**Kick-off: granule-spreading farm drone**

We supply a large farm-machinery manufacturer that sells our products under its own name and reopens the price every year. It wants a multirotor drone to spread seed and fertiliser where tractors sink or tip. Volume is 20,000 a year. It is a middle-priced product, so cost counts most on pieces used many times.

**Targets**
- Carry 50 kg of granules in a 75 litre hopper. Mass with battery 52 kg; take-off limit 103 kg.
- Hover five minutes at the take-off limit on one battery.
- Discharge 50 kg a minute, shut off within 1 s, and report the load left.
- Ready to fly, fit a 3.5 m square pad. Folded with blades on, fit a pickup bed 1 m by 2.5 m. One person folds it without tools. It must not start with an arm unlocked.
- Filling opening no higher than 1 m.
- Stand full on a 15 degree slope and take a 3 g landing.
- Survive fertiliser dust, 45 °C air and hose washing (IP56 and IPX6K).
- Sense obstacles ahead and behind, and work at night.
- Let the hopper come out for washing with one hand tool.

**Must fit**
- The customer's battery: 52 V, 30 Ah, 12.1 kg, 122 x 291 x 310 mm. It slides down on a channel in each narrow end, onto six upward power contacts, and has a catch lug on its rear face. It is changed by hand.
- The spray kit's two 10 mm hoses, which stay on the aircraft and need parking while it spreads.

**Means**
We have assembly lines, machining, sheet-metal work, welding, painting and a composites room. Our suppliers cover plastics, rubber, castings, forgings, extrusions, springs, motors and electronics.

**Design reasoning**

## What 103 kg asks of the lift

Hover needs 103 × 9.81 = 1,010 N. I want about 40% in hand for gusts and climbing, so full throttle must lift about 146 kg. The pad limits the span, and five minutes on 30 Ah limits the current to 360 A even if the pack is emptied. Both call for large, slow rotors packed closely.

| Choice | Taken | Alternative | Why it loses |
|---|---|---|---|
| Rotors | Four arms, a rotor above and below each | Eight arms in a ring | With 1,372 mm rotors the ring's radius is 1.79 m, so it spans 5.0 m |
| | | Four single rotors of this size | Each lifts 253 N and needs 1,770 × √2 = 2,500 rpm, the motor's no-load speed |
| Folding | Sideways, along the frame | Downward | The front arm and pod reach 0.78 m from the hinge, but the hinge is 0.51 m up |
| Hopper | Hung through the frame | On top | A hopper 705 mm tall would put its mouth above 1.25 m |

The rotor axes are 1,417 mm apart fore and aft at arm height, just over one rotor diameter. Ready to fly, the aircraft covers about 2.8 × 3.1 m.

## Rotors and their current

Each rotor takes 8 N m at 1,770 rpm in hover and 12 N m at 2,100 rpm at full throttle. The direct-drive motor gives 10 N m continuously and 19 N m at peak. Shaft power in hover is 8 × 8 × 185 rad/s = 11.9 kW. At about 88% efficiency that draws 260 A, so 30 Ah lasts 6.9 minutes.

Two 6002 bearings carry each shaft. A shoulder and a circlip hold one; a wave washer preloads the other with 50 N. The shaft screw clamps the inner rings through a spacer, so its force bypasses the balls. One motor design serves upright and inverted.

A blade pulls about 3.8 kN at 2,100 rpm, or about 16 MPa over its 230 mm² root. It turns on a 14 mm steel bush, which takes the pull; the bolt carries only tension. Friction washers hold the blades where they are folded. With 320,000 blades a year, moulded nylon beats laid-up carbon. The blades are estimated to become unstable in twist near 2,750 rpm, so each motor controller caps its rotor at 2,100 rpm. Damp nylon softens in 45 °C air, so the estimate has to be worked out for that stiffness and confirmed by spinning hot, damp blades before release.

## Arms that fold past each other

The side tubes climb 10.5°, which puts the rear hinges 110 mm above the front ones. The rear arms therefore fold forward over the front arms.

At full throttle a pod lifts 146 × 9.81 / 4 = 358 N. At the rear root's mouth, 669 mm from the rotor axis, that gives 240 N m. The 50 × 46 mm carbon tube has a section modulus of 3,480 mm³, so it sees 69 MPa.

Six M5 bolts join each front corner to its side tube. Their friction holds an estimated 138 N m, against 125 N m in a full-throttle climb, which is too close. Four 6 mm spring pins in a 36 mm square take the moment instead: 125 / (4 × 0.0255) = 1,230 N each, or about 100 MPa on the tube's 2 mm wall, which yields at 240 MPa.

Each root turns on an M8 bolt between acetal plates. An over-centre lever pulls it against the frame with 1.9 kN from disc springs, for 90 N at the handle. The handle stops 9° past centre. A magnet in it works a switch in the arm, and the flight controller won't start the motors without that signal.

## Weighing and spreading

The hopper rests on three 100 kg load cells, through saddles that fit under its ledge. Its trunk is 320 mm wide between side tubes 328 mm apart.

A toothed gate turns over two floor openings. Its servo gives 0.75 N m continuously, or 3 N m at the gate through 4:1 gearing. The full 64° takes 64 / 115 = 0.56 s.

The 220 mm disc turns at 1,300 rpm. Throwing 50 kg a minute takes 0.83 kg/s × 136 rad/s × 0.11² m² = 1.4 N m; the gear motor gives 1.6 N m. The open gate is estimated to pass 57 kg a minute, which would take 1.56 N m, so the payload module closes the gate until the load cells show no more than 50. Felt rings keep dust from the gate's gears, and the belt room drains.

## Landing on rough ground

The hoops' feet stand 464 mm apart. With the centre of mass at an estimated 0.55 m, the aircraft tips at atan(232 / 550) = 23°. With all rotors lifting equally in hover, that centre lies midway between them, 339 mm ahead of the rear feet, which are 611 mm behind the front ones. A 3 g landing therefore puts 3 × 1,010 × 339 / 611 / 2 = 840 N on each front foot. The front knee is 102 mm from the foot, so the 25 × 2 mm tube sees about 110 MPa in bending.

## Pieces at 20,000 aircraft a year

| Pieces | Material | Process and what it asks |
|---|---|---|
| Cross and side tubes | Aluminium 6061-T6 | Sawn profile; the cross tubes carry screw ports and tapping strips along their length |
| Corners, skid brackets, arm roots, motor bases, handles | Aluminium A380 | Die casting with draft; only bores and bearing faces are machined |
| Motor seats and bells, controller cases | Aluminium A380 | Die casting; motor fits turned in one chucking |
| Skid hoops | Aluminium 6061-T6 | Bent soft on one radius, then aged |
| Blades, spreader, motor covers | PA6-GF30 | Injection moulding |
| Nose and tail shells | PC-ABS | Injection moulding, 2.5 mm walls |
| Hopper | HDPE | Blow moulding, rounded edges |
| Gate; gate pinion | 301; 420 stainless | Stamping; metal injection moulding and hardening |
| Feet, handle sleeves, flap | EPDM | Rubber moulding |
| Shafts, bushes | 303 stainless | Turning |

Carbon arm tubes, motor kits, bearings, radars, cameras, lights, load cells, servo and gear motor are bought.

## Power and signals

The battery drops onto a 350 A connector under the power board. Full throttle draws more than 400 A, and the connector takes 500 A for only 30 s. The flight controller therefore allows the motors more than 320 A for 10 s at a time, then holds them for a minute to 320 A in all, which is what the four arm feeds carry without end. Each arm has an 80 A feed and draws 65 A in hover. The front arms' leads, signal trunks, antenna cables and rear radar cable run inside the side tubes. Arm harnesses have slack for folding. Boards are potted, and the trays under them drain.

## Assembly and service

1. Bolt up the frame with its load cells, drive in the front corners' pins, then fit skids, antennas and electronics.
2. Build each arm complete with motors and controllers, hang it on its bolt and add the latch.
3. Close the shells, lower in the hopper and clamp the spreader on from below.
4. Fit the battery and the blades.

To wash the hopper, take out the battery and dump cap, pull the spreader's plug, and undo one knob and two M6 screws with a hex key. The spreader drops and the hopper lifts out.

## Check against the brief

| Target | Verdict |
|---|---|
| 52 kg with battery | Missed: pieces and wiring are estimated at 59 kg; 7 kg must come out of motors, castings and blades, which may cost more; the motors' torque and the blades' twist must then be checked again |
| 50 kg within 103 kg take-off | Missed until mass comes out: about 44 kg may be loaded |
| 75 litres | Nominal volume; to be tested by filling |
| Five-minute hover | 6.9 minutes to an empty pack by calculation; to be tested |
| 50 kg a minute | Estimated at 57 with the gate open, and held to 50; to be tested |
| Shut-off in 1 s | 0.56 s at rated servo speed; to be tested with granules |
| Load reported | Load cells and an empty sensor fitted; accuracy in flight to be tested |
| 3.5 m pad | Met: about 2.8 × 3.1 m |
| Pickup bed | Met: about 0.8 × 2.2 m on a bed of 1 × 2.5 m, blades trailing beyond the arms |
| Folding without tools; start lock | Hand levers: met. Magnet switch and start lock: to be tested |
| Filling height | Met: 860 mm, where 1 m is allowed |
| 15° slope | 23° by estimate; to be tested |
| 3 g landing | About 110 MPa in the hoops; to be tested |
| Dust, washing, 45 °C | To be tested |
| Obstacles, night work | Radars front and rear, stereo camera and headlights fitted; range to be tested |
| Battery, hoses, hopper removal | Met: guides and thumb latch, blind couplings, one hex key |
| Cost | Not costed; blades, motors and castings must be priced before release |

These weak spots remain:

- If a motor stops at full load, its partner gives about 179 N of the 253 N needed. The aircraft comes down. To land it level and without spinning, the flight controller runs only the opposite pod's rotor that turns against the partner, at 179 N, and raises the others to (1,010 − 2 × 179) / 2 = 326 N each; tethered tests must show that it still steers.
- The hopper is held down only by its weight. A hand latch must hold it, loosely enough for the load cells to weigh. What it grips on the hopper, and with how much play, has to be worked out.
- The arm feeds have no fuses of their own; they rely on the battery's. Each needs one on the power board; a rating that passes full throttle and still protects the wires has to be worked out.

The lighter pieces, the hopper's latch and the arm feeds' fuses are not in the model below yet. They hold up release, the first for the load and the others for safety; so do the tethered tests, the spinning of hot, damp blades and the pricing.

design.py (build123d, millimetres) builds the pieces and their assembly, and ends with product, the parts list, where each made piece names the folder of its shop programs. Its other words: bodies: what moves as one, the first standing still; joins: how the copies of a body hold; joints: a tree, each at 0 in the pose drawn; stops: copies that meet at the end of a range; couples: gears, screws, belts and cables; order: each copy with the way it comes from, and how far; show: about six seconds of the product at work; limbs: a latch, tab or flap that bends as part of its piece; carries: the load of its use; yearly: how many are made in a year; spec: the ratings, loads, sizes and flows of such a product; drives: what moves each axis; tools: tool points with their payload; balances: it walks, flies, swims or balances; harnesses: wires and cables with their ends, holds and runs, cut to length. Part 1 of 5:

FILE: design.py
"""Coaxial eight-rotor farm drone with a 75 litre hopper and a disc spreader. +x is aft, -y the aircraft's left."""

from collections import defaultdict, namedtuple
from functools import cache
from math import acos, atan2, cos, degrees, hypot, pi, radians, sin, sqrt, tan

from build123d import *


DRAFT = 1.5
WALL = 2.5
SEAM = 0.3
LEAD_IN = 0.8  # chamfer at the mouth of sockets and seats
PITCH = {2.5: 0.45, 3: 0.5, 4: 0.7, 5: 0.8, 6: 1, 8: 1.25, 12: 1.75}
CLEAR = {3: 3.4, 4: 4.5, 5: 5.5, 6: 6.6}
PILOT = {2.9: 2.3, 3.5: 2.8, 4.2: 3.3}

# Frame: two cross tubes, and two side tubes that climb toward the rear
FRAME_SLOPE = 10.5
FRAME_HALF = 190
FRONT_X, FRONT_Z, REAR_X = -315, 513, 280
HINGE_LEAN = {"front": 1.5, "rear": 6}
CROSS_W, CROSS_H, CROSS_WALL = 60, 76, 2.5
STRIP_W, STRIP_T = 12, 8  # tapped strips along top and bottom
PORTS = [(x, z) for x in (-22, 22) for z in (-24, 24)]
PORT_D = 11
WINDOW_H, WINDOW_R = 34, 7
OUTER_WINDOW, INNER_WINDOW = (18, 134), (150, 186)  # cable ways
CLIP_AT, CLIP_HOLE, CLIP_REACH = (92, -7), 6, 16
RAIL_W, RAIL_H, RAIL_WALL, RAIL_R, RAIL_GAP = 26, 60, 2, 4, 0.5
CRUSH_D = 8  # sleeves on the through bolts
RIVET_NUT_HOLE, CELL_LEAD_U, CELL_LEAD_HOLE = 7, 224, 14
RAIL_Y = FRAME_HALF - RAIL_W / 2
RAIL_SPAN = (REAR_X - FRONT_X) / cos(radians(FRAME_SLOPE))
TAIL = {"front": 136, "rear": 215}
TAIL_BOLTS = {"front": (50, 86, 122), "rear": (55, 200)}
TAIL_ROW, TAIL_H = 18, 68
PLATE_T, FORK_T = 5, 7
CHEEK_IN, CHEEK_OUT = 31.5, 38
CHEEK = [(-72, 0), (30, 0), (21, 68), (-6, 68), (-71, 22)]
FORK_PLAY, PEGS, PEG_D, PEG_L = 0.1, [(-56, 18), (-16, 49)], 4, 3  # the pivot bolt takes up the play
HOSE_ENDS = ((66, 4), (186, -16))
TAIL_PINS = [(u, w) for u in (68, 104) for w in (-TAIL_ROW, TAIL_ROW)]  # they take the front arms' moment into the side tubes
TAIL_PIN_D, TAIL_PIN_BORE, TAIL_PIN_L = 6, 3.6, 10

# Arm hinge and latch; x along the arm from the root's heel, z along the hinge
ARM_SWEEP = 32.5
ARM_FOLD, TRAILING = 122, 90
ARM_LENGTH = {"front": 740, "rear": 795}
ARM_ROLL = {"front": 8.5, "rear": 3.5}
ARM_D, ARM_WALL = 50, 2
BOND = 0.3  # on the diameter; glass beads in the epoxy keep the carbon off the aluminium
RIVET_D, RIVET_HOLE, ROOT_RIVET_X = 4.8, 4.9, (60, 82)
HEEL = 30
ROOT_HALF, ROOT_BOX, ROOT_FLOOR, ROOT_END, SOCKET_D = 30, 42, 6, 96, 59.8
PIVOT, PIVOT_D = (12, -37), 8
LINK_AT, LINK_L, LINK_WEB, LINK_D, TOE_GAP = (14, 44), 41.5, 5, 10, 9
ROD_D, ROD_CAST_D, ROD_END, ROD_TURNED, ROD_THREAD = 6, 7, 62, 30, 14
ROD_SHAFT_D, ROD_SHAFT_FLAT = 14, 5
SPRING_D, SPRING_L = 12.5, 6.55  # the nut sets the stack, 7.2 free, to 1.9 kN: 90 N on the handle
CAM_R, CAM_THROW, OVER_CENTRE = 11, 2.5, 9
HANDLE_L, HANDLE_W, HANDLE_T, GRIP_L, GRIP_WALL = 94, 28, 4, 45, 2
MAGNET_X, MAGNET_D, MAGNET_T = 55, 6, 3  # in the handle, under its sleeve; it works the detector once the handle is past centre
DETECTOR_X, DETECTOR_D, DETECTOR_L, DETECTOR_HEAD_D, DETECTOR_HEAD = 110, 6, 5, 10, 4  # in the arm tube, under the handle
HANDLE_OPEN, LINK_OPEN = 70, 30
HANDLE_SWING, LINK_SWING = {"front": 117, "rear": 125}, {"front": 30, "rear": 71}

# Pod; z along the motor shafts from the arm's axis
POD_LEAN = 3.5
MOUNT_Z, EAR_T = 32, 5
MOUNTS = [(x, y) for x in (-50, 50) for y in (-33, 33)]
SLEEVE_D, SLEEVE_HALF, SLEEVE_SCREW_X, SLEEVE_SCREW_Z = 57, 57, 45, 31
WIRE_SLOT, WIRE_SLOT_X, WIRE_COLLAR = (56, 24), -4, 29
GUARD_R, GUARD_BAND, GUARD_TOP, GUARD_MOUTH, GUARD_WALL = 83, 23, 66, 56.5, 2
NECK_X, NECK_HALF, NECK_H = -82, 62, 34
GUARD_SCREWS = [(42, -56), (42, 56)]
LUG_HALF = 2
ESC_X, ESC_Y = -140, 28
ESC_L, ESC_W, ESC_H, ESC_WALL, FIN_H = 110, 60, 27, 2, 4
ESC_EARS = [(x, s * (ESC_W / 2 + 3.5)) for x in (-40, 36) for s in (-1, 1)]
ESC_EAR_T = 2.5
ESC_BOARD, ESC_BOARD_Z, ESC_RESIN = (102, 52), 20, 5
ESC_BOARD_HOLES = [(-46, -21), (-46, 21), (24, 0)]
ESC_CANS = [*((-31.5, y) for y in (-17.1, -5.7, 5.7, 17.1)), *((x, y) for x in (-44.3, 23.5) for y in (-10.5, 10.5))]
ESC_PLUG_X, ESC_PLUG_Y, ESC_SIGNAL_Y = 35, (-15.5, 10.5), -5
GAP_PAD, GAP_PAD_AT, GAP_PAD_T = (40, 32), (-3.5, 3), 0.8  # behind the six transistors
ESC_BRIDGE_X, ESC_BRIDGE_Y = [GAP_PAD_AT[0] + 14 * k for k in (-1, 0, 1)], (-11, 6)
ESC_SHUNT, ESC_SURGE, ESC_COIL = (23.5, 21.8), (23.5, -21), (-31, -17.5)
BRACKET_SPAN, BRACKET_R = (ESC_X - 48, ESC_X + 44), 27
LENS = (24, 44, 14)
PCB_T, RESIN = 1.6, 4  # the resin stands so high over a potted board

# Motor: 100 x 33 stator, 36 slots, 42 poles, two 6002 bearings
STATOR_D, STATOR_H, STATOR_BORE, STATOR_Z, SLOTS, POLES = 100, 33, 64, 72, 36, 42
RING_OD, RING_ID, RING_Z = 110, 106, 67
SEAT_TOP, LEADS_AT = 106, (0, 42, 58)
SHAFT_D, BEARING_D, BEARING_W = 15, 32, 9
JOURNAL_D, BEARING_BORE, SLIDING_BORE = 15.005, 31.995, 32.03  # k5; K7 for the locating bearing, F6 for the sprung one
BEARING_Z = (63, 93)
CLIP_Z, HUB_FACE = (z + BEARING_W for z in BEARING_Z)
CLIP_GROOVE, CLIP_T = (33.7, 1.3), 1.2  # DIN 472, 32 mm bore
WAVE_WASHER_OD, WAVE_WASHER_ID, WAVE_WASHER_T, WAVE_WASHER_HIGH = 31.6, 26.4, 0.4, 1.6  # at this height it preloads the bearings with 50 N
BELL_Z, BELL_HUB, SHAFT_TOP, BELL_TOP = 112, 121, 123, 125
COVER_Z, COVER_D, COVER_T = 120, 130, 2
COVER_SCREWS = [(x, y) for x in (-21, 21) for y in (-40, 40)]

# Rotor: the eight lift 103 kg at 1770 rpm and 8 N m each, and 146 kg at 2100 rpm and 12 N m, which is full throttle
ROTOR_D = 1372
BLADE_X = 36
EYE_D, EYE_T, BLADE_WASHER_D, BLADE_WASHER_T, CLAMP_T, CLAMP_W = 46, 13, 34, 1.2, 4, 36
BUSH_D, BUSH_BORE, BUSH_L, BUSH_SEAT, BUSH_SEAT_D = 14, 8.2, 23.5, 3, 13.94  # the blade's pivot, pressed into the bell
EYE_GROOVES = [(10.5, 13.8), (17, 20.3)]  # the washers bear on the hub and on the land between these, as on the bell
BLADE_Z = BELL_TOP + BLADE_WASHER_T + EYE_T / 2
BLADE_CONE, BLADE_LAND, LOWER_PITCH, BLADE_FOLD = 2.6, 0.9, 1.12, 90
BLADE_SWING = {"upper cw": (-136, 138), "upper ccw": (-138, 136), "lower cw": (-138, 104), "lower ccw": (-104, 138)}
# from the pivot: span, chord, thickness, share of the chord at which it is thickest, pitch angle. Outboard the sections are thickest well forward,
# where the lift acts. Inboard they are full instead of thick, and as stiff against twist
BLADE = [(4, 42, 6, 0.45, 0), (20, 42, 6, 0.45, 0), (35, 45, 6, 0.45, 4), (60, 56, 6.2, 0.4, 13), (100, 82, 6.4, 0.35, 19), (145, 94, 6.4, 0.32, 18),
         (210, 89, 6.4, 0.3, 15), (300, 77, 6.4, 0.27, 12), (400, 65, 6.3, 0.23, 10), (500, 55, 5.4, 0.2, 8.5), (590, 47, 3.8, 0.2, 7.5), (ROTOR_D / 2 - BLADE_X, 40, 2.4, 0.2, 7)]
# end, side, sense of the upper rotor from above, headings of the upper and lower blades
ARMS = {"front right": ("front", 1, "ccw", 79, 99), "front left": ("front", -1, "cw", 126, 160),
        "rear left": ("rear", -1, "ccw", 55, 8), "rear right": ("rear", 1, "cw", 160, 158)}

# Skids; the hoop's corners lie in its leaning plane
SKID_D, SKID_WALL, SKID_BEND, SKID_Y, SKID_LEAN = 25, 2, 50, 232, 9
HOOP = [(-320, 450), (-380, 130), (-330, 0), (-240, 0), (-122, 88), (178, 88), (297, 0), (400, 0), (418, 125), (268, 560)]
FOOT_D, FOOT_L, FOOT_X = 33, 36, (-276, 335)
LEG_SOCKET, LEG_BORE, LEG_BOLT_Z, LEG_FLANGE_T = 44, SKID_D + 0.1, 24, 6
LEG_FLANGE = {"front": (-25, 28, -184), "rear": (-41, 15, -163)}
LEG_SCREW_Y = {"front": (108, 134), "rear": (86, 109)}
BAR_D, BAR_WALL, BAR_END = 20, 1.5, 15
BAR_HEIGHT = {"front": 222, "rear": 236}
TEE_ANGLE, TEE_L, TEE_SCREWS, TEE_EAR = 8.6, 48, [(25, -17), (27, 17)], 5

# Hopper; each facet is a point on it, the heading of its normal and the normal's rise
HOPPER_R, HOPPER_BLEND, HOPPER_WALL = 18, 6, 2.5
CELL_U, CELL_REACH, CELL_H, CELL_FOOT = 300, 44, 16, 8  # load cells
FRONT_CELL_REACH = 37
SADDLE_L, SADDLE_T, SADDLE_TAIL, SADDLE_NOSE, SADDLE_R = 76, 4, 8, 10, 6.3
CELL_HOLES = {"side": [(0, 0), (-32, 0)], "front": [(0, -11), (0, 11)]}
CELL_W, CELL_STOP = 18.5, 0.4  # an overloaded beam comes down on the frame
HOPPER_HEAD = [((-293, 0, 700), 178, 0), ((-97, 245, 700), 125, 0), ((-97, 245, 700), 89, 0), ((96, 0, 700), 1, 0), ((0, 0, 848), 90, 89),
               ((-293, 0, 806), 178, 44), ((-97, 245, 820), 125, 45), ((-97, 245, 820), 89, 45), ((96, 0, 826), 1, 45), ((-112, 245, 650), 81, -42)]
HOPPER_TRUNK = [((-259, 0, 500), 178, 0), ((-168, 160, 500), 133, 0), ((0, 160, 500), 90, 0), ((90, 0, 500), 2, 0), ((62, 160, 500), 48, 0), ((0, 0, 720), 0, 90),
                ((-259, 0, 385), 178, -25), ((-222, 0, 305), 178, -47), ((-128, 0, 217), 178, -62), ((-168, 160, 300), 133, -36),
                ((0, 160, 244), 90, -54), ((0, 0, 186), 90, -89)]
HOPPER_SUMP = [((-20, 0, 300), 180, 0), ((0, 150, 300), 90, 0), ((75, 150, 300), 65, 0), ((186, 0, 300), 2, 0), ((186, 0, 362), 8, 76),
               ((186, 0, 216), 3, -62), ((0, 150, 228), 90, -58), ((0, 0, 180), 90, -89)]
PANEL_DEPTH, PANEL_SLOPE = 6, 50
# sunk panels: a point on the facet, its heading, and the outline (aft, up) round that point
PANELS = [((-97, 245, 700), 125, [(-188, -62), (-140, -62), (-42, -12), (-42, 82), (-188, 82)]),
          ((-97, 245, 700), 89, [(14, -28), (110, -12), (135, 42), (14, 42)]),
          ((0, 160, 0), 90, [(-160, 322), (-110, 280), (-28, 280), (-28, 420), (-160, 420)]),
          ((0, 160, 0), 90, [(8, 285), (52, 285), (52, 545), (8, 545)])]
MOUTH = [(-228, 88), (-88, 196), (54, 196)]
MOUTH_R, MOUTH_Z, LID_SKIRT = 30, 860, 10
RIM_H, LUG_H, BARB, CATCH_SPAN, LID_TABS = 6, 2, 1.6, 110, (13, 26)
GASKET_T, GASKET_GAP = 5, 3.4
NECK_AT, NECK_D, NECK_Z = 16, 140, 155
PORT_Z, DUMP_D, DUMP_X, CAP_H = 288, 106, 210, 22
LUG_W, CAP_BARBS = 40, (-90, 90)
NECK_SCREW_Z, NECK_SCREWS = 167, (90, 205, 335)
NECK_NUT_R, NECK_BOSS_R, SQUARE_NUT = 74, 80.5, (10, 3.2)  # DIN 562, M6

# Spreader
BASE_Z, DECK_Z, HOUSING_Z, SHOULDER_Z, HOUSING_TOP = 96, 112, 115, 158, 177
HOUSING_R, THROAT_R = 95, 67
HOUSING_LUGS, HOUSING_LUG, DRAIN, SHOULDER_NOTCH = range(45, 360, 90), (24, 31, 2), (14, 2.5), (36, 11)
BOX_HALF, BOX_Y, BOX_TOP = 54, -160, 174
BOX_LID_Z, BOX_LID_H, BOX_LID_D = 144.5, 58, 17.5
BOX_LID_SCREWS = [(x, y) for x in (-47, 47) for y in (-20, 20)]
BOX_SCREWS = [(-56.5, -146), (56.5, -146)]
BELT_DRAINS = [(-45, -150), (45, -150)]  # in the belt case's floor, where the flap falls away under it
SPREADER_BOARD, SPREADER_BOARD_X, SPREADER_BOARD_Z = (54, 44), -11, 9
SPREADER_BOARD_HOLES = [(-22, -17), (22, 17)]
SPREADER_SOCKETS = {"aircraft": (12, -15, 12, 10), "disc motor": (3, 15.5, 12, 10), "gate servo": (-11, -17.5, 9, 6), "empty sensor": (0, -17.5, 11, 6)}  # middle and size
SOCKET_X = 28
FLAP_SCREW_R, FLAP_SCREW_ANGLES = 96, (-25, 30, 90, 150, 205)
OUTLET_R, OUTLET_ANGLE, GATE_TRAVEL = (28, 62), 58, 64
GATE_Z, GATE_T, GATE_R = 115.2, 1.5, 72
WIPER, WIPER_GAP = (130, 139, 2), 1.7  # a felt ring on each side of the gate keeps the granules in the throat
MODULE, GATE_TEETH, PINION_TEETH, BACKLASH = 1.5, 104, 26, 0.2
PINION_T, PINION_H, PINION_HUB_D, SERVO_SHAFT_D, SERVO_FLATS = 3, 8.5, 11, 6, 4.4
SERVO_HEADING, SERVO_Z, SERVO_EARS = -105, 136, (14.7, -34.8)
DRIVE_AT, DRIVE_D, DRIVE_L, DRIVE_PCD, BELT_TAKE_UP = (24, -118), 52, 54, 40, 2
PULLEY_D, PULLEY_L, BELT_T, BELT_W, SET_SCREW_Z, SET_SCREW_L = 22.2, 14, 2, 9, 7, 6
SPINDLE_D, SPINDLE_Z, SPINDLE_TOP, SPINDLE_FLAT, STIRRER_Z = 8, 63, 172, 3, 165
SPINDLE_GROUND, SPINDLE_SEAT, SEAT_CORE, DECK_SEAT_L, BASE_SEAT_L = 8.005, 21.95, 21.5, 14, 7.5  # 608 bearing, 8 x 22 x 7 seal
DISC_D, DISC_HUB, VANES = 220, 81, 6
FLAP_D, FLAP_T, FLAP_RIBS = 350, 3, 36

# Battery and its guides
BATTERY_X, BATTERY_Z, BATTERY = 161, 412, (122, 291, 310)
GUIDE_Z, GUIDE_W, GUIDE_H, GUIDE_T = 404, 96, 272, 18
# The pack's blind sockets come down over six blades, a data plug and two guide pins
CONTACT_X, CONTACT_Z, CONTACT, CONTACT_Y, GUIDE_PIN_Y = 212, 689, (12, 3, 22), (-22, -15, -8, 8, 15, 22), 29
CONNECTOR_HALF, CONNECTOR_NECK, CONNECTOR_FOOT = 34, 16, (-14, 12, -46, 46)
CONNECTOR_SCREWS = [(0, -40), (0, 40)]
LATCH_Y, LATCH_W, LATCH_T, LATCH_FOOT, LATCH_SCREWS = -62, 40, 3, 4.5, [(-10, 0), (10, 0)]
KNEE_Z, CATCH_Z, CATCH_H, THUMB_Z, LATCH_PUSH = 650, 708, 4.5, 750, 6

# Nose and tail, about the middle of their cross tubes
SHELL_R = 16
NOSE_WAIST = [((-207, 0), 180), ((-207, 92), 140), ((0, 170), 94)]
NOSE_TOP = [((-204, 0, 56), 180, 54), ((0, 0, 104), 0, 90), ((-140, 156, 48), 106, 57), ((-204, 90, 52), 140, 48), ((88, 0, 0), 0, 2), ((0, 0, -40), 0, -90)]
NOSE_BELLY = [((-206, 0, -18), 180, -36), ((0, 0, -92), 0, -90), ((0, 168, -36), 94, -26), ((-205, 92, -22), 140, -30)]
NOSE_HUMP = [((-27, 0, 104), 180, 60), ((0, 0, 124), 0, 90), ((0, 66, 104), 90, 35), ((60, 0, 0), 0, 0), ((0, 0, 62), 0, -90), ((-70, 0, 0), 180, 0)]
NOSE_SEAM_X = -150
NOSE_WELLS, NOSE_BOLTS = [(0, -140), (0, 140)], [(-105, -146), (-105, 146)]
FACE_BOLTS = [(-128, -14), (128, -14)]
LAMP_AT, LAMP, LAMP_X = [(-112, 24), (112, 24)], (54, 26), -168
STEREO_AT, STEREO_X = [(-42, 26), (42, 26)], -196
STEREO_SCREWS = [(-18, 26), (18, 26)]
TONGUE_SCREWS = [(0, -55), (0, 55)]
TONGUE_T = 3
RADAR_X, RADAR_DECK, RADAR_D, RADAR_H, RADAR_FOOT = -81, 104, 106, 141, 18
RADAR_SCREWS = [(x, y) for x in (-24, 24) for y in (-24, 24)]
REAR_RADAR_DROP, REAR_RADAR_Y = 86, 72
BELLY_Z = -92
CAMERA_X, CAMERA_DROP, CAMERA_SCREWS = -116, 32, [(0, -20), (0, 20)]
HUB_X, HUB_Z, HUB_BOARD, HUB_LIFT = -84, -80, (200, 68), 7
HUB_EARS = [(x, y) for x in (-27, 27) for y in (-111, 111)]
HUB_BOARD_HOLES = [(x, y) for x in (-29, 29) for y in (-94, 94)]
HUB_SOCKETS = {**{f"{name} {hand}": (x, s * y, w, h) for s, hand in ((1, "R"), (-1, "L")) for name, x, y, w, h in  # middle and size
                  (("trunk", -4, 58, 18, 10), ("arm signals", 23, 66, 11, 6), ("arm detector", 23, 51, 9, 6), ("headlight", -15, 82, 7, 6))},
               "front radar": (-24, 45, 11, 6), "rear radar": (23, 82, 11, 6), "weighing": (23, 36, 11, 6), "payload": (22, -81, 12, 10)}
AVIONICS_SCREWS, AVIONICS_SIZE = [(-12, -31), (-12, 31)], (40, 52)
MODULE_Y, MODULE_EAR = 74, 38
TAIL_WAIST = [((114, 0), 0), ((114, 112), 45), ((0, 150), 90)]
TAIL_TOP = [((0, 0, 102), 0, 90), ((113, 0, 20), 0, 9), ((-52, 0, 0), 180, 2), ((0, 0, -40), 0, -90)]
TAIL_BELLY = [((0, 0, -72), 0, -90), ((113, 0, -18), 0, -40), ((0, 149, -20), 90, -35)]
TAIL_DECK, TAIL_FLOOR = 102, -72
GROMMETS, GROMMET_HOLE = [(52, -85), (52, 85)], 16
RTK_AT = [(-16, -112), (-16, 112)]
POWER_Z, POWER_T = 72, 3.2
POWER_BOARD = [(-12, 46), (-6, 60), (30, 60), (34, 92), (62, 131), (76, 131)]
BATTERY_PINS, BATTERY_PIN_D = [(4.2 * i, s * 20 + 4.2 * j) for s in (-1, 1) for i in range(-2, 3) for j in range(-2, 3)], 2.2
DATA_PINS = [(x, y) for y in (-2.5, 2.5) for x in (-7.5, -2.5, 2.5, 7.5)]
POWER_HOLES = [(2, -52), (2, 52), (68, -123), (68, 123)]
ARM_SOCKET_X, ARM_SOCKET_Y = 58, (39, 13, -13, -39)
SUPPLY_AMPS, PHASE_AMPS, PAYLOAD_AMPS = 40, 50, 5.5  # without end; a rotor takes 33 A and 40 A in the heaviest hover
DRAIN_D, NOSE_DRAINS, TAIL_DRAINS = 5, [(-36, -50), (-36, 50)], [(54, -50), (54, 50)]  # at the trays' low ends
POWER_SCREWS = [(0, -90), (0, 90)]
TAIL_WELLS = [(0, -74), (0, 74)]
AERIAL_U, AERIAL_SCREWS, AERIAL_HOLE = 163, (-19, 19), 15


# ---------------------------------------------------------------- places

ALONG_X = Plane.YZ
ALONG_Y = Plane((0, 0, 0), x_dir=(1, 0, 0), z_dir=(0, 1, 0))
FLIP = Rot(180, 0, 0)
CUT = Mode.SUBTRACT


def spot(place, x=0, y=0, z=0):
    return (place * Pos(x, y, z)).position


def way(place, x, y, z):
    return spot(place, x, y, z) - place.position


def polar(r, angle):
    return r * cos(radians(angle)), r * sin(radians(angle))


def normal(heading, rise):
    return Vector(*polar(cos(radians(rise)), heading), sin(radians(rise)))


def both_sides(points):
    return [*points, *((x, -y) for x, y in reversed(points))]


RAIL = Pos(FRONT_X, 0, FRONT_Z) * Rot(0, -FRAME_SLOPE, 0)
CROSS = {"front": Pos(RAIL.position) * Rot(0, HINGE_LEAN["front"], 0), "rear": Pos(spot(RAIL, RAIL_SPAN)) * Rot(0, HINGE_LEAN["rear"], 0)}
NOSE, TAIL_END = CROSS["front"], CROSS["rear"]
INWARD = {"front": 1, "rear": -1}
SPREADER = Pos(NECK_AT, 0, 0)
DUMP_PORT = Pos(DUMP_X, 0, PORT_Z) * ALONG_X.location
SERVO_AT = polar(MODULE * (GATE_TEETH + PINION_TEETH) / 2, SERVO_HEADING)
FLAP_SCREWS = [polar(FLAP_SCREW_R, a) for a in FLAP_SCREW_ANGLES]
BELT_HEADING = degrees(atan2(*DRIVE_AT[::-1]))
DRIVE_SCREWS = [polar(DRIVE_PCD / 2, BELT_HEADING + a) for a in range(0, 360, 90)]
LEDGE = (tuple(spot(RAIL, CELL_U + CELL_REACH + SADDLE_L / 2, RAIL_Y - SADDLE_NOSE, RAIL_H / 2 + 1 + CELL_H)), 6, FRAME_SLOPE - 90)
GUIDE_BOLT_Z = [FRONT_Z + (BATTERY_X - FRONT_X) * tan(radians(FRAME_SLOPE)) + row for row in (-TAIL_ROW, TAIL_ROW)]


def corner_place(end, side):
    """x toward the middle of the aircraft, y outward, z along the hinge."""
    return CROSS[end] * Location(Plane((0, side * FRAME_HALF, 0), x_dir=(INWARD[end], 0, 0), z_dir=(0, 0, side * INWARD[end])))


def rail_bolts(end):
    """The bolts through a corner's tail and the side tube, on the centre plane."""
    start = 0 if end == "front" else RAIL_SPAN
    return [spot(RAIL, start + INWARD[end] * u, 0, row) for u in TAIL_BOLTS[end] for row in (-TAIL_ROW, TAIL_ROW)]


GUIDE_BOLTS = [Vector(BATTERY_X, 0, z) for z in GUIDE_BOLT_Z]
HOSE_SEATS = [spot(RAIL, RAIL_SPAN - u, 0, w) for u, w in HOSE_ENDS]
PIN_SEATS = [spot(RAIL, u, 0, w) for u, w in TAIL_PINS]


def hoop_place(side):
    return Pos(0, side * SKID_Y, FOOT_D / 2) * Rot(90 + side * SKID_LEAN, 0, 0)


def leg_line(end):
    return [Vector(p) for p in (HOOP[:2] if end == "front" else HOOP[:-3:-1])]


def leg_place(end, side):
    """On the leg's top end, z down the leg, y square to the hoop."""
    top, knee = leg_line(end)
    return hoop_place(side) * Location(Plane(top, x_dir=Vector(0, 0, 1).cross(knee - top), z_dir=knee - top))


def bar_end(end, side):
    top, knee = leg_line(end)
    return spot(hoop_place(side), *(knee + (top - knee) * ((BAR_HEIGHT[end] - knee.Y) / (top.Y - knee.Y))))


# ---------------------------------------------------------------- sketches and features

Bore = namedtuple("Bore", "at along d depth kind through sink fine", defaults=("drilled", True, 0, None))


def outline(points, r=0, grow=0):
    """A polygon with rounded corners."""
    points = [tuple(p) for p in points]
    if sum(a[0] * b[1] - a[1] * b[0] for a, b in zip(points, points[1:] + points[:1])) < 0:
        points.reverse()
    with BuildSketch() as sketch:
        Polygon(*points, align=None)
        if r:
            fillet(sketch.vertices(), r)
        if grow:
            offset(amount=grow)
    return sketch.sketch


def rect(x0, x1, y0, y1, r=0):
    return outline([(x0, y0), (x1, y0), (x1, y1), (x0, y1)], r)


def plate(w, h, r=0, at=(0, 0)):
    return rect(at[0] - w / 2, at[0] + w / 2, at[1] - h / 2, at[1] + h / 2, r)


def slot(length, width, at=(0, 0), angle=0):
    with BuildSketch() as sketch:
        with Locations(at):
            SlotOverall(length, width, rotation=angle)
    return sketch.sketch


def bar_between(a, b, width):
    dx, dy = b[0] - a[0], b[1] - a[1]
    return slot(hypot(dx, dy) + width, width, (a[0] + dx / 2, a[1] + dy / 2), degrees(atan2(dy, dx)))


def prism(sketch, z0, z1, draft=0, on=Plane.XY):
    """The sketch at z0, extruded to z1 and narrowing by the draft."""
    body = extrude(sketch, abs(z1 - z0), dir=(0, 0, 1), taper=draft, mode=Mode.PRIVATE).solid()
    return (body if z1 > z0 else body.mirror(Plane.XY)).move(on.location * Pos(0, 0, z0))


def pad(sketches, z0, z1, draft=0, on=Plane.XY, mode=Mode.ADD):
    add([prism(sketch, z0, z1, draft, on) for sketch in (sketches if isinstance(sketches, list) else [sketches])], mode=mode)


def pocket(sketches, z0, z1, draft=0, on=Plane.XY):
    pad(sketches, z0, z1, draft, on, CUT)


def pins(points, d, z0, z1, draft=0, on=Plane.XY):
    """Round pins, d across at z0 and narrowing toward z1."""
    height = abs(z1 - z0)
    planes = [Plane(on.from_local_coords((x, y, z0)), x_dir=on.x_dir, z_dir=on.z_dir * (z1 - z0)) for x, y in points]
    if draft:
        return [Solid.make_cone(d / 2, d / 2 - height * tan(radians(draft)), height, p) for p in planes]
    return [Solid.make_cylinder(d / 2, height, p) for p in planes]


CENTRE = [(0, 0)]


def bosses(points, d, z0, z1, draft=0, on=Plane.XY):
    add(pins(points, d, z0, z1, draft, on))


def holes(points, d, z0, z1, draft=0, on=Plane.XY):
    add(pins(points, d, z0, z1, draft, on), mode=CUT)


def spun(profile, on=Plane.XY):
    """A profile of (radius, z) points, revolved."""
    section = Face(Wire.make_polygon([on.from_local_coords((r, 0, z)) for r, z in profile]))
    return Solid.revolve(section, 360, Axis(on.origin, on.z_dir))


def turned(profile, on=Plane.XY, mode=Mode.ADD):
    add(spun(profile, on), mode=mode)


def lead_in(d, z, inward, on=Plane.XY):
    """Chamfers the mouth, at z, of a bore that is finished to d."""
    holes(CENTRE, d + 2 * LEAD_IN, z, z + inward * 2 * LEAD_IN, 45, on)


def wells(points, d, floor, top, screw, within, wall=WALL, on=Plane.XY):
    """Screw wells that sink from a shell's outside to a floor which bears at the given level."""
    up = 1 if top > floor else -1
    add([boss & within for boss in pins(points, d + 2 * wall - 1, floor, top, -1, on)])
    holes(points, d, floor + up * wall, top, -1, on)
    holes(points, CLEAR[screw], floor, floor + up * wall, on=on)


def drilled(bores):
    """Drilled, reamed and tapped holes; a blind one ends in the drill's point."""
    tools = []
    for b in bores:
        r, point = b.d / 2, 0.3 * b.d
        profile = [(0, -1), (r, -1), (r, b.depth), (0, b.depth + (0 if b.through else point))]
        if b.kind == "tapped" and not b.through:
            core, run_out = (b.d - PITCH[b.d]) / 2, b.depth + 3 * PITCH[b.d]
            profile[3:] = [(core, b.depth), (core, run_out), (0, run_out + 0.6 * core)]
        if b.sink:
            profile[1:2] = [(b.sink / 2 + 1, -1), (r, b.sink / 2 - r)]
        tools.append(spun(profile, Plane(b.at, z_dir=b.along)))
    if tools:
        add(tools, mode=CUT)


def faceted(facets, radius, wall=0):
    """A body of flat facets, alike on both sides, with every edge blended; with a wall, the room inside it."""
    block = Solid.make_box(2400, 2400, 2400, Plane((-1200, -1200, -1200)))
    for (x, y, z), heading, rise in facets:
        for side in (1, -1) if abs(normal(heading, rise).Y) > 1e-6 else (1,):
            out = normal(side * heading, rise)
            block = block.split(Plane(Vector(x, side * y, z) - out * radius, z_dir=out), Keep.BOTTOM)
    return block.offset_3d([], radius - wall, kind=Kind.ARC)


def mirrored(piece, about):
    with BuildPart() as other:
        mirror(piece, about)
    return other.part


def gear_flanks(teeth, numbers):
    """Points round the given involute teeth, 20 degrees; tooth 0 lies on +x."""
    pitch_r = MODULE * teeth / 2
    base_r = pitch_r * cos(radians(20))
    roll = lambda r: tan(acos(min(base_r / r, 1))) - acos(min(base_r / r, 1))
    half = lambda r: degrees((pi * MODULE - BACKLASH * 2) / 4 / pitch_r + roll(pitch_r) - roll(r))
    radii = [pitch_r + MODULE * k for k in (-1.25, -0.6, 0, 0.5, 1)]
    return [polar(r, 360 * n / teeth + s * half(r)) for n in numbers for s in (-1, 1) for r in radii[::-s]]


# ---------------------------------------------------------------- frame

def cross_tube_section():
    with BuildSketch() as room:
        RectangleRounded(CROSS_W - 2 * CROSS_WALL, CROSS_H - 2 * CROSS_WALL, 2)
        for x, z in PORTS:
            add(bar_between((x, z), (1.5 * x, z), PORT_D), mode=CUT)
        with Locations((0, CROSS_H / 2), (0, -CROSS_H / 2)):
            RectangleRounded(STRIP_W, 2 * STRIP_T, 2, mode=CUT)
    with BuildSketch() as section:
        RectangleRounded(CROSS_W, CROSS_H, 4)
        add(room.sketch, mode=CUT)
        with Locations(*PORTS):
            Circle((6 - PITCH[6]) / 2, mode=CUT)
    return section.sketch


def cross_tube_bores(end):
    modules = [(0, s * MODULE_Y + e * MODULE_EAR) for s in (1, -1) for e in (1, -1)]
    top = {4: NOSE_WELLS + modules, 5: CELL_HOLES["front"]} if end == "front" else {4: TAIL_WELLS + POWER_SCREWS + CONNECTOR_SCREWS}
    under = {4: TONGUE_SCREWS, 6: [(0, s * y) for s in (1, -1) for y in LEG_SCREW_Y[end]]}
    return [*(Bore((x, s * FRAME_HALF, z), (0, -s, 0), 6, 18, "tapped", False) for s in (1, -1) for x, z in PORTS),
            *(Bore((INWARD[end] * CROSS_W / 2, s * CLIP_AT[0], CLIP_AT[1]), (-INWARD[end], 0, 0), CLIP_HOLE, CROSS_WALL) for s in (1, -1)),
            *(Bore((-CROSS_W / 2, LATCH_Y + y, z), (1, 0, 0), RIVET_NUT_HOLE, CROSS_WALL) for y, z in LATCH_SCREWS * (end == "rear")),
            *(Bore((x, y, s * CROSS_H / 2), (0, 0, -s), d, STRIP_T, "tapped") for s, face in ((1, top), (-1, under)) for d in face for x, y in face[d])]


def cross_tube(end):
    with BuildPart() as tube:
        pad(cross_tube_section(), -FRAME_HALF, FRAME_HALF, on=ALONG_Y)
        for face, (y0, y1) in ((-INWARD[end], OUTER_WINDOW), (INWARD[end], INNER_WINDOW)):
            for s in (1, -1):
                pocket(rect(s * y0, s * y1, -WINDOW_H / 2, WINDOW_H / 2, WINDOW_R), face * CROSS_W / 2, face * (CROSS_W / 2 - 4), on=ALONG_X)
        drilled(cross_tube_bores(end))
    return tube.part


def make_front_tube():
    return cross_tube("front")


def make_rear_tube():
    return cross_tube("rear")


def make_window_trim():
    """Lines the window where the looms leave a cross tube; drawn as fitted."""
    grown = lambda by: plate(OUTER_WINDOW[1] - OUTER_WINDOW[0] + by, WINDOW_H + by, WINDOW_R + by / 2)
    with BuildPart() as trim:
        pad(grown(5), 0, 1)
        pad(grown(0.04), 0, -CROSS_WALL - 1)
        pocket(grown(-2), 1, -CROSS_WALL - 1)
    return trim.part


def rail_end(end):
    """Where the side tube's axis is cut, and the mitre there."""
    mitre = FRAME_SLOPE + HINGE_LEAN[end]
    back = (CROSS_W / 2 + RAIL_GAP) / cos(radians(mitre))
    return (back if end == "front" else RAIL_SPAN - back), mitre


def side_tube_bores(side):
    outer, inward = side * RAIL_W / 2, (0, -side, 0)
    bolts = [spot(RAIL.inverse(), *p) for p in rail_bolts("front") + rail_bolts("rear") + GUIDE_BOLTS]
    aerial = [polar(h, 90 - FRAME_SLOPE) for h in AERIAL_SCREWS]
    return [*(Bore((p.X, outer, p.Z), inward, CLEAR[5], RAIL_WALL) for p in bolts),
            *(Bore((p.X, -outer, p.Z), (0, side, 0), CRUSH_D, RAIL_WALL) for p in bolts),
            *(Bore((u, outer, w), inward, TAIL_PIN_D, RAIL_WALL) for u, w in TAIL_PINS),
            *(Bore((AERIAL_U + u, outer, w), inward, RIVET_NUT_HOLE, RAIL_WALL) for u, w in aerial),
            Bore((AERIAL_U, outer, 0), inward, AERIAL_HOLE, RAIL_WALL),
            *(Bore((CELL_U + x, 0, RAIL_H / 2), (0, 0, -1), RIVET_NUT_HOLE, RAIL_WALL) for x, _ in CELL_HOLES["side"]),
            Bore((CELL_LEAD_U, 0, RAIL_H / 2), (0, 0, -1), CELL_LEAD_HOLE, RAIL_WALL)]


@cache
def make_right_side_tube():
    ends = [(u + s * RAIL_H * tan(radians(mitre)), s * RAIL_H) for (u, mitre), order in ((rail_end("front"), (1, -1)), (rail_end("rear"), (-1, 1))) for s in order]
    with BuildPart() as tube:
        with BuildSketch(ALONG_X):
            RectangleRounded(RAIL_W, RAIL_H, RAIL_R)
            RectangleRounded(RAIL_W - 2 * RAIL_WALL, RAIL_H - 2 * RAIL_WALL, RAIL_R - RAIL_WALL, mode=CUT)
        extrude(amount=RAIL_SPAN)
        add(prism(outline(ends), -RAIL_W, RAIL_W, on=Plane.XZ), mode=Mode.INTERSECT)
        drilled(side_tube_bores(1))
    return tube.part


def make_left_side_tube():
    return mirrored(make_right_side_tube(), Plane.XZ)


HINGE = Rot(0, 0, 90 + ARM_SWEEP) * Pos(HEEL, 0, 0)
FORK_PIVOT, FORK_LINK = (tuple(spot(HINGE, *p))[:2] for p in (PIVOT, LINK_AT))
CHEEK_POCKET = [(-48, 12), (20, 12), (17, 40), (-12, 44)]


def cheek_pocket(s):
    return prism(outline(CHEEK_POCKET, 4), s * CHEEK_OUT, s * (CHEEK_OUT - 2), 15)


@cache
def corner_casting(end):
    """The right-hand corner: a plate on the cross tube's end, the hinge fork, and a ribbed tail along the side tube."""
    tail = Plane(Rot(0, -FRAME_SLOPE - HINGE_LEAN[end], 0) * ALONG_Y.location)
    stop = [tuple(spot(HINGE, 0, y))[:2] for y in (ROOT_HALF + 1, ROOT_HALF - 6)]
    with BuildPart() as fork:
        with BuildSketch(Plane.XY.offset(-CHEEK_OUT)) as cheek:
            Polygon(*CHEEK, align=None)
            fillet(cheek.vertices().filter_by(lambda v: v.Y > PLATE_T), 11)
        extrude(amount=2 * CHEEK_OUT)
        pocket(plate(240, 2 * CHEEK_IN - 0.6), 70, FORK_T, 1, ALONG_Y)
    with BuildPart() as corner:
        pad(rect(10, TAIL[end], -TAIL_H / 2, TAIL_H / 2, 8), 0, PLATE_T + 5, 2, tail)
        pocket(rect(-20, TAIL[end] - 4, 4 - TAIL_H / 2, TAIL_H / 2 - 4, 5), PLATE_T + 5, PLATE_T, 5, tail)
        pocket(rect(-40, 34, -60, 60), PLATE_T + 6, PLATE_T, 5, ALONG_Y)
        add(fork.part)
        add(prism(outline([*stop, (stop[1][0] + 1, 4), (stop[0][0] - 1, 4)]), -15, 15) & prism(plate(200, 28), 4, 16, 3, ALONG_Y))
        pocket(plate(53, WINDOW_H, 12), FORK_T, 0, 3.5, ALONG_Y)
        add([cheek_pocket(1), cheek_pocket(-1)], mode=CUT)
    return corner.part


def corner_bores(end, side=1):
    into = corner_place(end, side).inverse()
    on_plate = lambda points: [(q.X, PLATE_T, q.Z) for q in (spot(into, *p) for p in points)]
    rear = end == "rear"
    return [*(Bore((x, FORK_T, z), (0, -1, 0), CLEAR[6], FORK_T) for x, z in PORTS),
            *(Bore(p, (0, -1, 0), CLEAR[5], PLATE_T) for p in on_plate(rail_bolts(end) + GUIDE_BOLTS * rear)),
            *(Bore(p, (0, -1, 0), 5, PLATE_T, "tapped") for p in on_plate(HOSE_SEATS * rear)),
            *(Bore(p, (0, -1, 0), TAIL_PIN_D, PLATE_T) for p in on_plate(PIN_SEATS * (not rear))),
            *(Bore((x, y, s * CHEEK_OUT), (0, 0, -s), PEG_D, CHEEK_OUT - CHEEK_IN) for x, y in PEGS for s in (1, -1)),
            Bore((*FORK_PIVOT, CHEEK_OUT), (0, 0, -1), PIVOT_D + 0.05, 2 * CHEEK_OUT, "reamed"),
            *(Bore((*FORK_LINK, s * CHEEK_OUT), (0, 0, -s), 5.1, CHEEK_OUT - CHEEK_IN) for s in (1, -1))]


@cache
def corner(end):
    with BuildPart() as piece:
        add(corner_casting(end))
        for s in (1, -1):
            pocket(slot(130, 16, (-21, s * (CHEEK_IN - 8))), FORK_T + 1, 70, on=ALONG_Y)
        drilled(corner_bores(end))
    return piece.part


def make_front_right_corner():
    return corner("front")


def make_front_left_corner():
    return mirrored(corner("front"), Plane.XY)


def make_rear_right_corner():
    return corner("rear")


def make_rear_left_corner():
    return mirrored(corner("rear"), Plane.XY)


def make_battery_guide():
    face = WALL - GUIDE_T
    bolts = [(0, z - GUIDE_Z) for z in GUIDE_BOLT_Z]
    with BuildPart() as guide:
        pad(rect(-GUIDE_W / 2, GUIDE_W / 2, 0, GUIDE_H, 6), -GUIDE_T, 0, 1)
        pocket(rect(WALL - GUIDE_W / 2, GUIDE_W / 2 - WALL, WALL, GUIDE_H - WALL, 4), 0, face, 1)
        for x in (-27, 27):
            pad(rect(x - 1, x + 1, 1, GUIDE_H - 1), face, 0, 1)
        pad([plate(54, 2, at=(0, y)) for y in (36, 62, 80, 98, 116, 134, 152, 240)], face, -2, 1)
        pad(rect(-1, 1, 1, 152), face, -3, 1)
        wells(bolts, 15, 0, -GUIDE_T, 5, prism(plate(GUIDE_W, 2 * GUIDE_H), -GUIDE_T, 0), 3)
        for x in (-20, 20):  # the battery's groove runs on these
            pad(rect(x - 1.5, x + 1.5, 5, GUIDE_H - 10), -GUIDE_T, -GUIDE_T - 6, 2)
        pad(rect(-25, 25, BATTERY_Z - GUIDE_Z - 4, BATTERY_Z - GUIDE_Z), -GUIDE_T, -GUIDE_T - 14, 0.5)
    return guide.part


BATTERY_LATCH = Pos(spot(TAIL_END, -CROSS_W / 2, LATCH_Y, 0))
LATCH_SEAT = Plane((0, 0, 0), x_dir=(0, 1, 0), z_dir=way(TAIL_END, 1, 0, 0))


def latch_sides():
    """The back and the front of the latch's side view, each from the foot to the thumb tab."""
    on_seat = lambda off, up: tuple(LATCH_SEAT.from_local_coords((0, up, -off)))[::2]
    behind_pack = lambda aft, z: (BATTERY_X + BATTERY[0] / 2 + aft - BATTERY_LATCH.position.X, z - BATTERY_LATCH.position.Z)
    face, back = CATCH_H + 0.5, CATCH_H + 0.5 + LATCH_T
    spine = [(back + 3, KNEE_Z + 3.5), (back, KNEE_Z + 7), (back, THUMB_Z - 14), (back + 6, THUMB_Z)]
    front = [(face, KNEE_Z), (face, CATCH_Z), (0.5, CATCH_Z + 0.1), (0.5, CATCH_Z + 3), (face, CATCH_Z + 3.2), (face, CATCH_Z + 15), (face, THUMB_Z - 14), (face + 6, THUMB_Z - 0.5)]
    return ([on_seat(0, -10), on_seat(0, 24), *(behind_pack(*p) for p in spine)], [on_seat(LATCH_FOOT, -10.4), on_seat(LATCH_FOOT, 20), *(behind_pack(*p) for p in front)])


def make_battery_latch():
    """A springy tongue on a ribbed knee. Its barb clicks over the pack's lug, and a thumb pushes it aft to free the pack."""
    back, front = latch_sides()
    with BuildPart() as latch:
        pad(outline(back + front[::-1]), -LATCH_W, LATCH_W, on=Plane.XZ)
        add(prism(plate(LATCH_W, 400), 3, -40, 1, ALONG_X), mode=Mode.INTERSECT)
        for rib, places in ((front[:3], (-17, 0, 17)), (front[5:8], (-9, 0, 9))):  # under the knee, and the barb's ramps
            add([prism(outline(rib), -LATCH_W, LATCH_W, on=Plane.XZ) & prism(plate(2.6, 300, at=(y, 0)), 0, -30, 0.7, ALONG_X) for y in places])
        holes(LATCH_SCREWS, CLEAR[5], -LATCH_FOOT, 0, -8, LATCH_SEAT)
        holes(LATCH_SCREWS, 10.4, -1, 0, -8, LATCH_SEAT)
    return latch.part


# ---------------------------------------------------------------- skids

def hoop_bores():
    tops = [top + (knee - top).normalized() * LEG_BOLT_Z for top, knee in map(leg_line, CROSS)]
    return [Bore((p.X, p.Y, SKID_D / 2), (0, 0, -1), 5.2, SKID_D) for p in tops]


def make_skid_hoop():
    with BuildPart() as hoop:
        with BuildLine() as path:
            FilletPolyline(*HOOP, radius=SKID_BEND)
        with BuildSketch(Plane(HOOP[0], x_dir=(0, 0, 1), z_dir=Vector(HOOP[1]) - Vector(HOOP[0]))):
            Circle(SKID_D / 2)
            Circle(SKID_D / 2 - SKID_WALL, mode=CUT)
        sweep(path=path.wire())
        drilled(hoop_bores())
    return hoop.part


def leg_flange(end, side=1):
    """The cross tube's underside, as the skid bracket sees it; z points down."""
    return Plane(leg_place(end, side).inverse() * CROSS[end] * Pos(0, 0, -CROSS_H / 2) * FLIP)


@cache
def skid_bracket_casting(end):
    flange = leg_flange(end)
    with BuildPart() as bracket:
        bosses(CENTRE, SKID_D + 10, -24, LEG_SOCKET, 1)
        split(bisect_by=flange)
        pad(rect(*LEG_FLANGE[end], 12 - LEG_SCREW_Y[end][0], 12), 0, LEG_FLANGE_T, 30, flange)
        holes(CENTRE, SKID_D - 0.6, LEG_SOCKET, 0.5, 1)
        holes(CENTRE, SKID_D - 3.4, 0.5, -30, 1.5)
        lead_in(LEG_BORE, LEG_SOCKET, -1)
    return bracket.part


def skid_bracket_bores(end, side=1):
    flange = leg_flange(end, side)
    return [Bore((0, SKID_D / 2 + 4.5, LEG_BOLT_Z), (0, -1, 0), 5.2, SKID_D + 9),
            *(Bore(flange.from_local_coords((0, -side * y, LEG_FLANGE_T)), -flange.z_dir, CLEAR[6], LEG_FLANGE_T) for y in LEG_SCREW_Y[end])]


@cache
def skid_bracket(end):
    with BuildPart() as bracket:
        add(skid_bracket_casting(end))
        holes(CENTRE, LEG_BORE, 0, LEG_SOCKET)
        drilled(skid_bracket_bores(end))
    return bracket.part


def make_front_right_skid_bracket():
    return skid_bracket("front")


def make_front_left_skid_bracket():
    return mirrored(skid_bracket("front"), Plane.XZ)


def make_rear_right_skid_bracket():
    return skid_bracket("rear")


def make_rear_left_skid_bracket():
    return mirrored(skid_bracket("rear"), Plane.XZ)


def bar_half(end):
    return round(bar_end(end, 1).Y - BAR_END)


REAR_BAR_BORES = [Bore((BAR_D / 2, REAR_RADAR_Y + 20, 0), (-1, 0, 0), 4.2, BAR_D)]


def crossbar(end):
    with BuildPart() as bar:
        bosses(CENTRE, BAR_D, -bar_half(end), bar_half(end), on=ALONG_Y)
        holes(CENTRE, BAR_D - 2 * BAR_WALL, -bar_half(end), bar_half(end), on=ALONG_Y)
        drilled(REAR_BAR_BORES * (end == "rear"))
    return bar.part


def make_front_crossbar():
    return crossbar("front")


def make_rear_crossbar():
    return crossbar("rear")


TEE_LEG = Plane((0, 0, 0), x_dir=(0, 0, -1), z_dir=normal(90 - TEE_ANGLE, 0))
TEE_BAR = Plane((0, 0, 0), x_dir=(0, 0, -1), z_dir=(1, 0, 0))


def tee_limits():
    """The drafted ends of a tee's sleeves."""
    ends = [tuple(Vector(x, y).rotate(Axis.Z, -TEE_ANGLE))[:2] for x, y in ((40, 27), (-20, 27), (-20, -22), (40, -22))]
    return prism(outline([*ends, (TEE_L, -20), (TEE_L, 15)]), 0, 20, 3)

def tee_half(hole, height):
    with BuildPart() as tee:
        bosses(CENTRE, SKID_D + 6, -30, 30, on=TEE_LEG)
        bosses(CENTRE, BAR_D + 6, 0, 50, on=TEE_BAR)
        bosses(TEE_SCREWS, 10, 0, height, 2)
        pad(outline([(8, -20), (25, -20), (27, 20), (12, 20)]), 0, 3)
        add(tee_limits(), mode=Mode.INTERSECT)
        split(bisect_by=Plane.XY.offset(SEAM))
        holes(CENTRE, SKID_D + 0.1, -40, 40, on=TEE_LEG)
        holes(CENTRE, BAR_D, 0, 60, on=TEE_BAR)
        holes(TEE_SCREWS, hole, 0, height, 0.6)
    return tee.part


def make_tee_cap():
    return tee_half(CLEAR[4], TEE_EAR)


def make_tee_body():
    return mirrored(tee_half(PILOT[4.2], 11), Plane.XY)


def make_foot():
    """A rubber sleeve, stretched over the tube."""
    r, bore, half = FOOT_D / 2, SKID_D / 2 - 0.5, FOOT_L / 2
    with BuildPart() as foot:
        turned([(bore, -half), (r - 1.5, -half), (r, -half + 5), (r, half - 5), (r - 1.5, half), (bore, half)])
    return foot.part


# ---------------------------------------------------------------- arm hinge and latch

@cache
def arm_root_casting():
    px, py = PIVOT
    with BuildPart() as ears:
        with BuildSketch(Plane.XY.offset(-40)) as ear:
            Polygon((px - 11, py - 11), (ROOT_BOX, py - 12), (ROOT_BOX, 3 - ROOT_HALF), (px - 11, 3 - ROOT_HALF), align=None)
            fillet(ear.vertices().group_by(Axis.X)[0].sort_by(Axis.Y)[0], 11)
        extrude(amount=80)
    toe = prism(outline([(21, ROOT_HALF - 2), (ROOT_BOX, ROOT_HALF - 2), (ROOT_BOX, 50), (34, 49.5)]), -20, 20)
    with BuildPart() as root:
        pad(plate(2 * ROOT_HALF + 1, 2 * ROOT_HALF + 2.2, 4), ROOT_BOX, 0, 1, ALONG_X)
        for s in (1, -1):
            add(ears.part & prism(rect(-60, 0, s * 22, s * (ROOT_HALF + 1.1)), ROOT_BOX, 0, 1, ALONG_X))
            add(toe & prism(rect(0, 60, s * TOE_GAP / 2, s * HANDLE_W / 2), ROOT_BOX, 0, 1, ALONG_X))
        bosses(CENTRE, SOCKET_D, ROOT_BOX, ROOT_END, 1, ALONG_X)
        pocket(plate(52, 53, 5), 0, ROOT_BOX - ROOT_FLOOR, 1.5, ALONG_X)
        holes(CENTRE, ARM_D - 0.6, ROOT_END, ROOT_BOX + 0.5, 1, ALONG_X)
        holes(CENTRE, ARM_D - 5, ROOT_BOX - ROOT_FLOOR, ROOT_BOX + 0.5, 5, ALONG_X)
        lead_in(ARM_D + BOND, ROOT_END, -1, ALONG_X)
    return root.part


ROOT_RIVETS = [Plane((x, s * (SOCKET_D / 2 - (x - RIVET_D - ROOT_BOX) * tan(radians(1))), 0), z_dir=(0, s, 0)) for x in ROOT_RIVET_X for s in (1, -1)]
ROOT_BORES = [Bore((*PIVOT, ROOT_HALF), (0, 0, -1), PIVOT_D + 0.05, 2 * ROOT_HALF, "reamed"),
              *(Bore(rivet.origin, -rivet.z_dir, RIVET_HOLE, 5) for rivet in ROOT_RIVETS)]


def make_arm_root():
    with BuildPart() as root:
        add(arm_root_casting())
        add(prism(plate(300, 300), -ROOT_HALF, ROOT_HALF), mode=Mode.INTERSECT)
        holes(CENTRE, ARM_D + BOND, ROOT_BOX, ROOT_END, on=ALONG_X)
        drilled(ROOT_BORES)
    return root.part


FRICTION_T = CHEEK_IN - ROOT_HALF - FORK_PLAY / 2


@cache
def make_friction_plate():
    """Its pegs are pressed into the fork's cheek, and its bevelled rim leads the root in."""
    with BuildPart() as shim:
        pad(outline([(-70, FORK_T + 1.5), (-44, FORK_T + 1.5), (-20, 24), (22, 36), (20, 66), (-5, 66), (-70, 21)], 5), 0, FRICTION_T)
        chamfer(shim.edges().group_by(Axis.Z)[-1], 0.6)
        bosses(PEGS, PEG_D + 0.08, 0, -PEG_L, 0.5)
        chamfer(shim.edges().group_by(Axis.Z)[0], 0.4)
        holes([FORK_PIVOT], PIVOT_D + 0.3, 0, 2)
        holes([FORK_LINK], 5.3, 0, 2)
    return shim.part


def make_opposite_friction_plate():
    return mirrored(make_friction_plate(), Plane.XY)


def latch_link_casting():
    with BuildPart() as link:
        Cylinder(LINK_D / 2, 2 * ROOT_HALF - 0.6)
        pad(outline(both_sides([(0, 28), (5.5, 28), (13.5, 4)])), -LINK_WEB / 2, LINK_WEB / 2, on=Plane.XZ)
        bosses(CENTRE, ROD_CAST_D, 0, ROD_END, on=ALONG_X)
    return link.part


LINK_BORES = [Bore((0, 0, ROOT_HALF - 0.3), (0, 0, -1), 5.2, 2 * ROOT_HALF - 0.6)]


def make_latch_link():
    r, shoulder = ROD_D / 2, ROD_END - ROD_TURNED
    with BuildPart() as link:
        add(latch_link_casting())
        turned([(r, shoulder), (ROD_D, shoulder), (ROD_D, ROD_END), (r - 0.7, ROD_END), (r, ROD_END - 0.7)], ALONG_X, CUT)
        drilled(LINK_BORES)
    return link.part


ROD_SHAFT_BORES = [Bore((ROD_SHAFT_FLAT, 0, 0), (-1, 0, 0), ROD_D + 0.2, ROD_SHAFT_FLAT + ROD_SHAFT_D / 2)]
SPRING_SEAT = SPRING_D + 0.5


def make_rod_shaft():
    """The handle's pivot; the link's rod passes through it, and the springs bear on its flat."""
    with BuildPart() as shaft:
        Cylinder(ROD_SHAFT_D / 2, HANDLE_W)
        pocket(rect(ROD_SHAFT_FLAT, ROD_SHAFT_D, -ROD_SHAFT_D, ROD_SHAFT_D), -SPRING_SEAT / 2, SPRING_SEAT / 2)
        drilled(ROD_SHAFT_BORES)
    return shaft.part


def latch_handle_casting():
    """Two eccentric cams, which bear on the root's toes, and a flat blade."""
    with BuildPart() as handle:
        bosses([(-CAM_THROW, 0)], 2 * CAM_R, -20, 20)
        pad(outline([(0, -9), (40, -HANDLE_T / 2), (HANDLE_L, -HANDLE_T / 2), (HANDLE_L, HANDLE_T / 2), (40, HANDLE_T / 2), (0, 9)]), -20, 20)
        add(prism(plate(300, HANDLE_W), 0, 15, 1.5, ALONG_Y) + prism(plate(300, HANDLE_W), 0, -15, 1.5, ALONG_Y), mode=Mode.INTERSECT)
        for s in (1, -1):
            pocket(rect(-30, ROD_END - LINK_L + 2.5, -SPRING_D / 2 - 1, SPRING_D / 2 + 1, 2), s * 15, 0, 2, ALONG_Y)
            pocket(rect(26, 37, -9, 9, 3), s * 15, s * HANDLE_T / 2, 3, ALONG_Y)
    return handle.part


HANDLE_BORES = [Bore((0, 0, HANDLE_W / 2), (0, 0, -1), ROD_SHAFT_D + 0.05, HANDLE_W, "reamed"), Bore((MAGNET_X, HANDLE_T / 2, 0), (0, -1, 0), MAGNET_D + 0.1, HANDLE_T)]


def make_latch_handle():
    with BuildPart() as handle:
        add(latch_handle_casting())
        drilled(HANDLE_BORES)
    return handle.part


def make_latch_sleeve():
    with BuildPart() as sleeve:
        pad(plate(HANDLE_T + 2 * GRIP_WALL, HANDLE_W + 2 * GRIP_WALL, 2.5), 0, GRIP_L + GRIP_WALL, on=ALONG_X)
        pocket(plate(HANDLE_T - 0.4, HANDLE_W - 1.2), 0, GRIP_L, on=ALONG_X)
    return sleeve.part


def arm_tip(end, side):
    """The frame on the rotor axis, with z up, as the root sees it."""
    return Pos(ARM_LENGTH[end] - HEEL, 0, 0) * Rot(-ARM_ROLL[end] if side * INWARD[end] > 0 else 180 + ARM_ROLL[end], 0, 0)


def arm_tube(end, side):
    """Roll-wrapped carbon tube; the origin is on the rotor axis. The holes for the root's rivets set the pod's roll."""
    start, root = HEEL + ROOT_BOX - ARM_LENGTH[end], Plane(arm_tip(end, side).inverse() * ALONG_Y.location)
    with BuildPart() as tube:
        bosses(CENTRE, ARM_D, start, SLEEVE_HALF, on=ALONG_X)
        chamfer(tube.edges().filter_by(GeomType.CIRCLE), 0.5)
        holes(CENTRE, ARM_D - 2 * ARM_WALL, start, SLEEVE_HALF, on=ALONG_X)
        pocket(slot(*WIRE_SLOT, (WIRE_SLOT_X, 0)), -ARM_D, ARM_D, on=ALONG_Y)
        holes([(SLEEVE_SCREW_X, 0)], 4.2, -ARM_D, ARM_D)
        holes([(ESC_X, 0)], RIVET_HOLE, -ARM_D, ARM_D)
        holes([(x, 0) for x in ROOT_RIVET_X], RIVET_HOLE, -ARM_D, ARM_D, on=root)
        holes([(DETECTOR_X, 0)], DETECTOR_D + 0.1, 0, ARM_D, on=root)
    return tube.part


def make_slot_grommet():
    """Lines the slot through the motor base and the carbon tube; drawn as fitted."""
    grown = lambda by: slot(WIRE_SLOT[0] + by, WIRE_SLOT[1] + by)
    with BuildPart() as grommet:
        pad(grown(5), 0, 1.2)
        pad(grown(0.04), 0, -10.5)
        pocket(grown(-2), 1.2, -10.5)
    return grommet.part


def make_tube_plug():
    """Its two ribs are drawn as the tube squeezes them."""
    with BuildPart() as plug:
        r = ARM_D / 2 - ARM_WALL + 0.02
        turned([(0, 4), (ARM_D / 2 - 2, 4), (ARM_D / 2, 0), (r - 1, 0), (r - 1, -2), (r, -2), (r, -3.5), (r - 1, -4), (r - 1, -5), (r, -5), (r, -6.5),
                (r - 1, -7), (r - 2.5, -7), (r - 2.5, 2), (0, 2)])
    return plug.part


# ---------------------------------------------------------------- pod

POD = Rot(0, -POD_LEAN, 0)


def base_window(s):
    return prism(slot(WIRE_SLOT[0] + 2, WIRE_SLOT[1] + 2, (WIRE_SLOT_X, 0)), s * 45, s * 15, 2, ALONG_Y)


def base_core(s):
    """Half of the cored bore, with its lead-in."""
    mouth, r = (ARM_D + BOND) / 2 + LEAD_IN, ARM_D / 2 - 0.25
    return spun([(0, 0), (r - 0.6, 0), (r, s * (SLEEVE_HALF + r - mouth)), (mouth, s * SLEEVE_HALF), (0, s * SLEEVE_HALF)], ALONG_X)
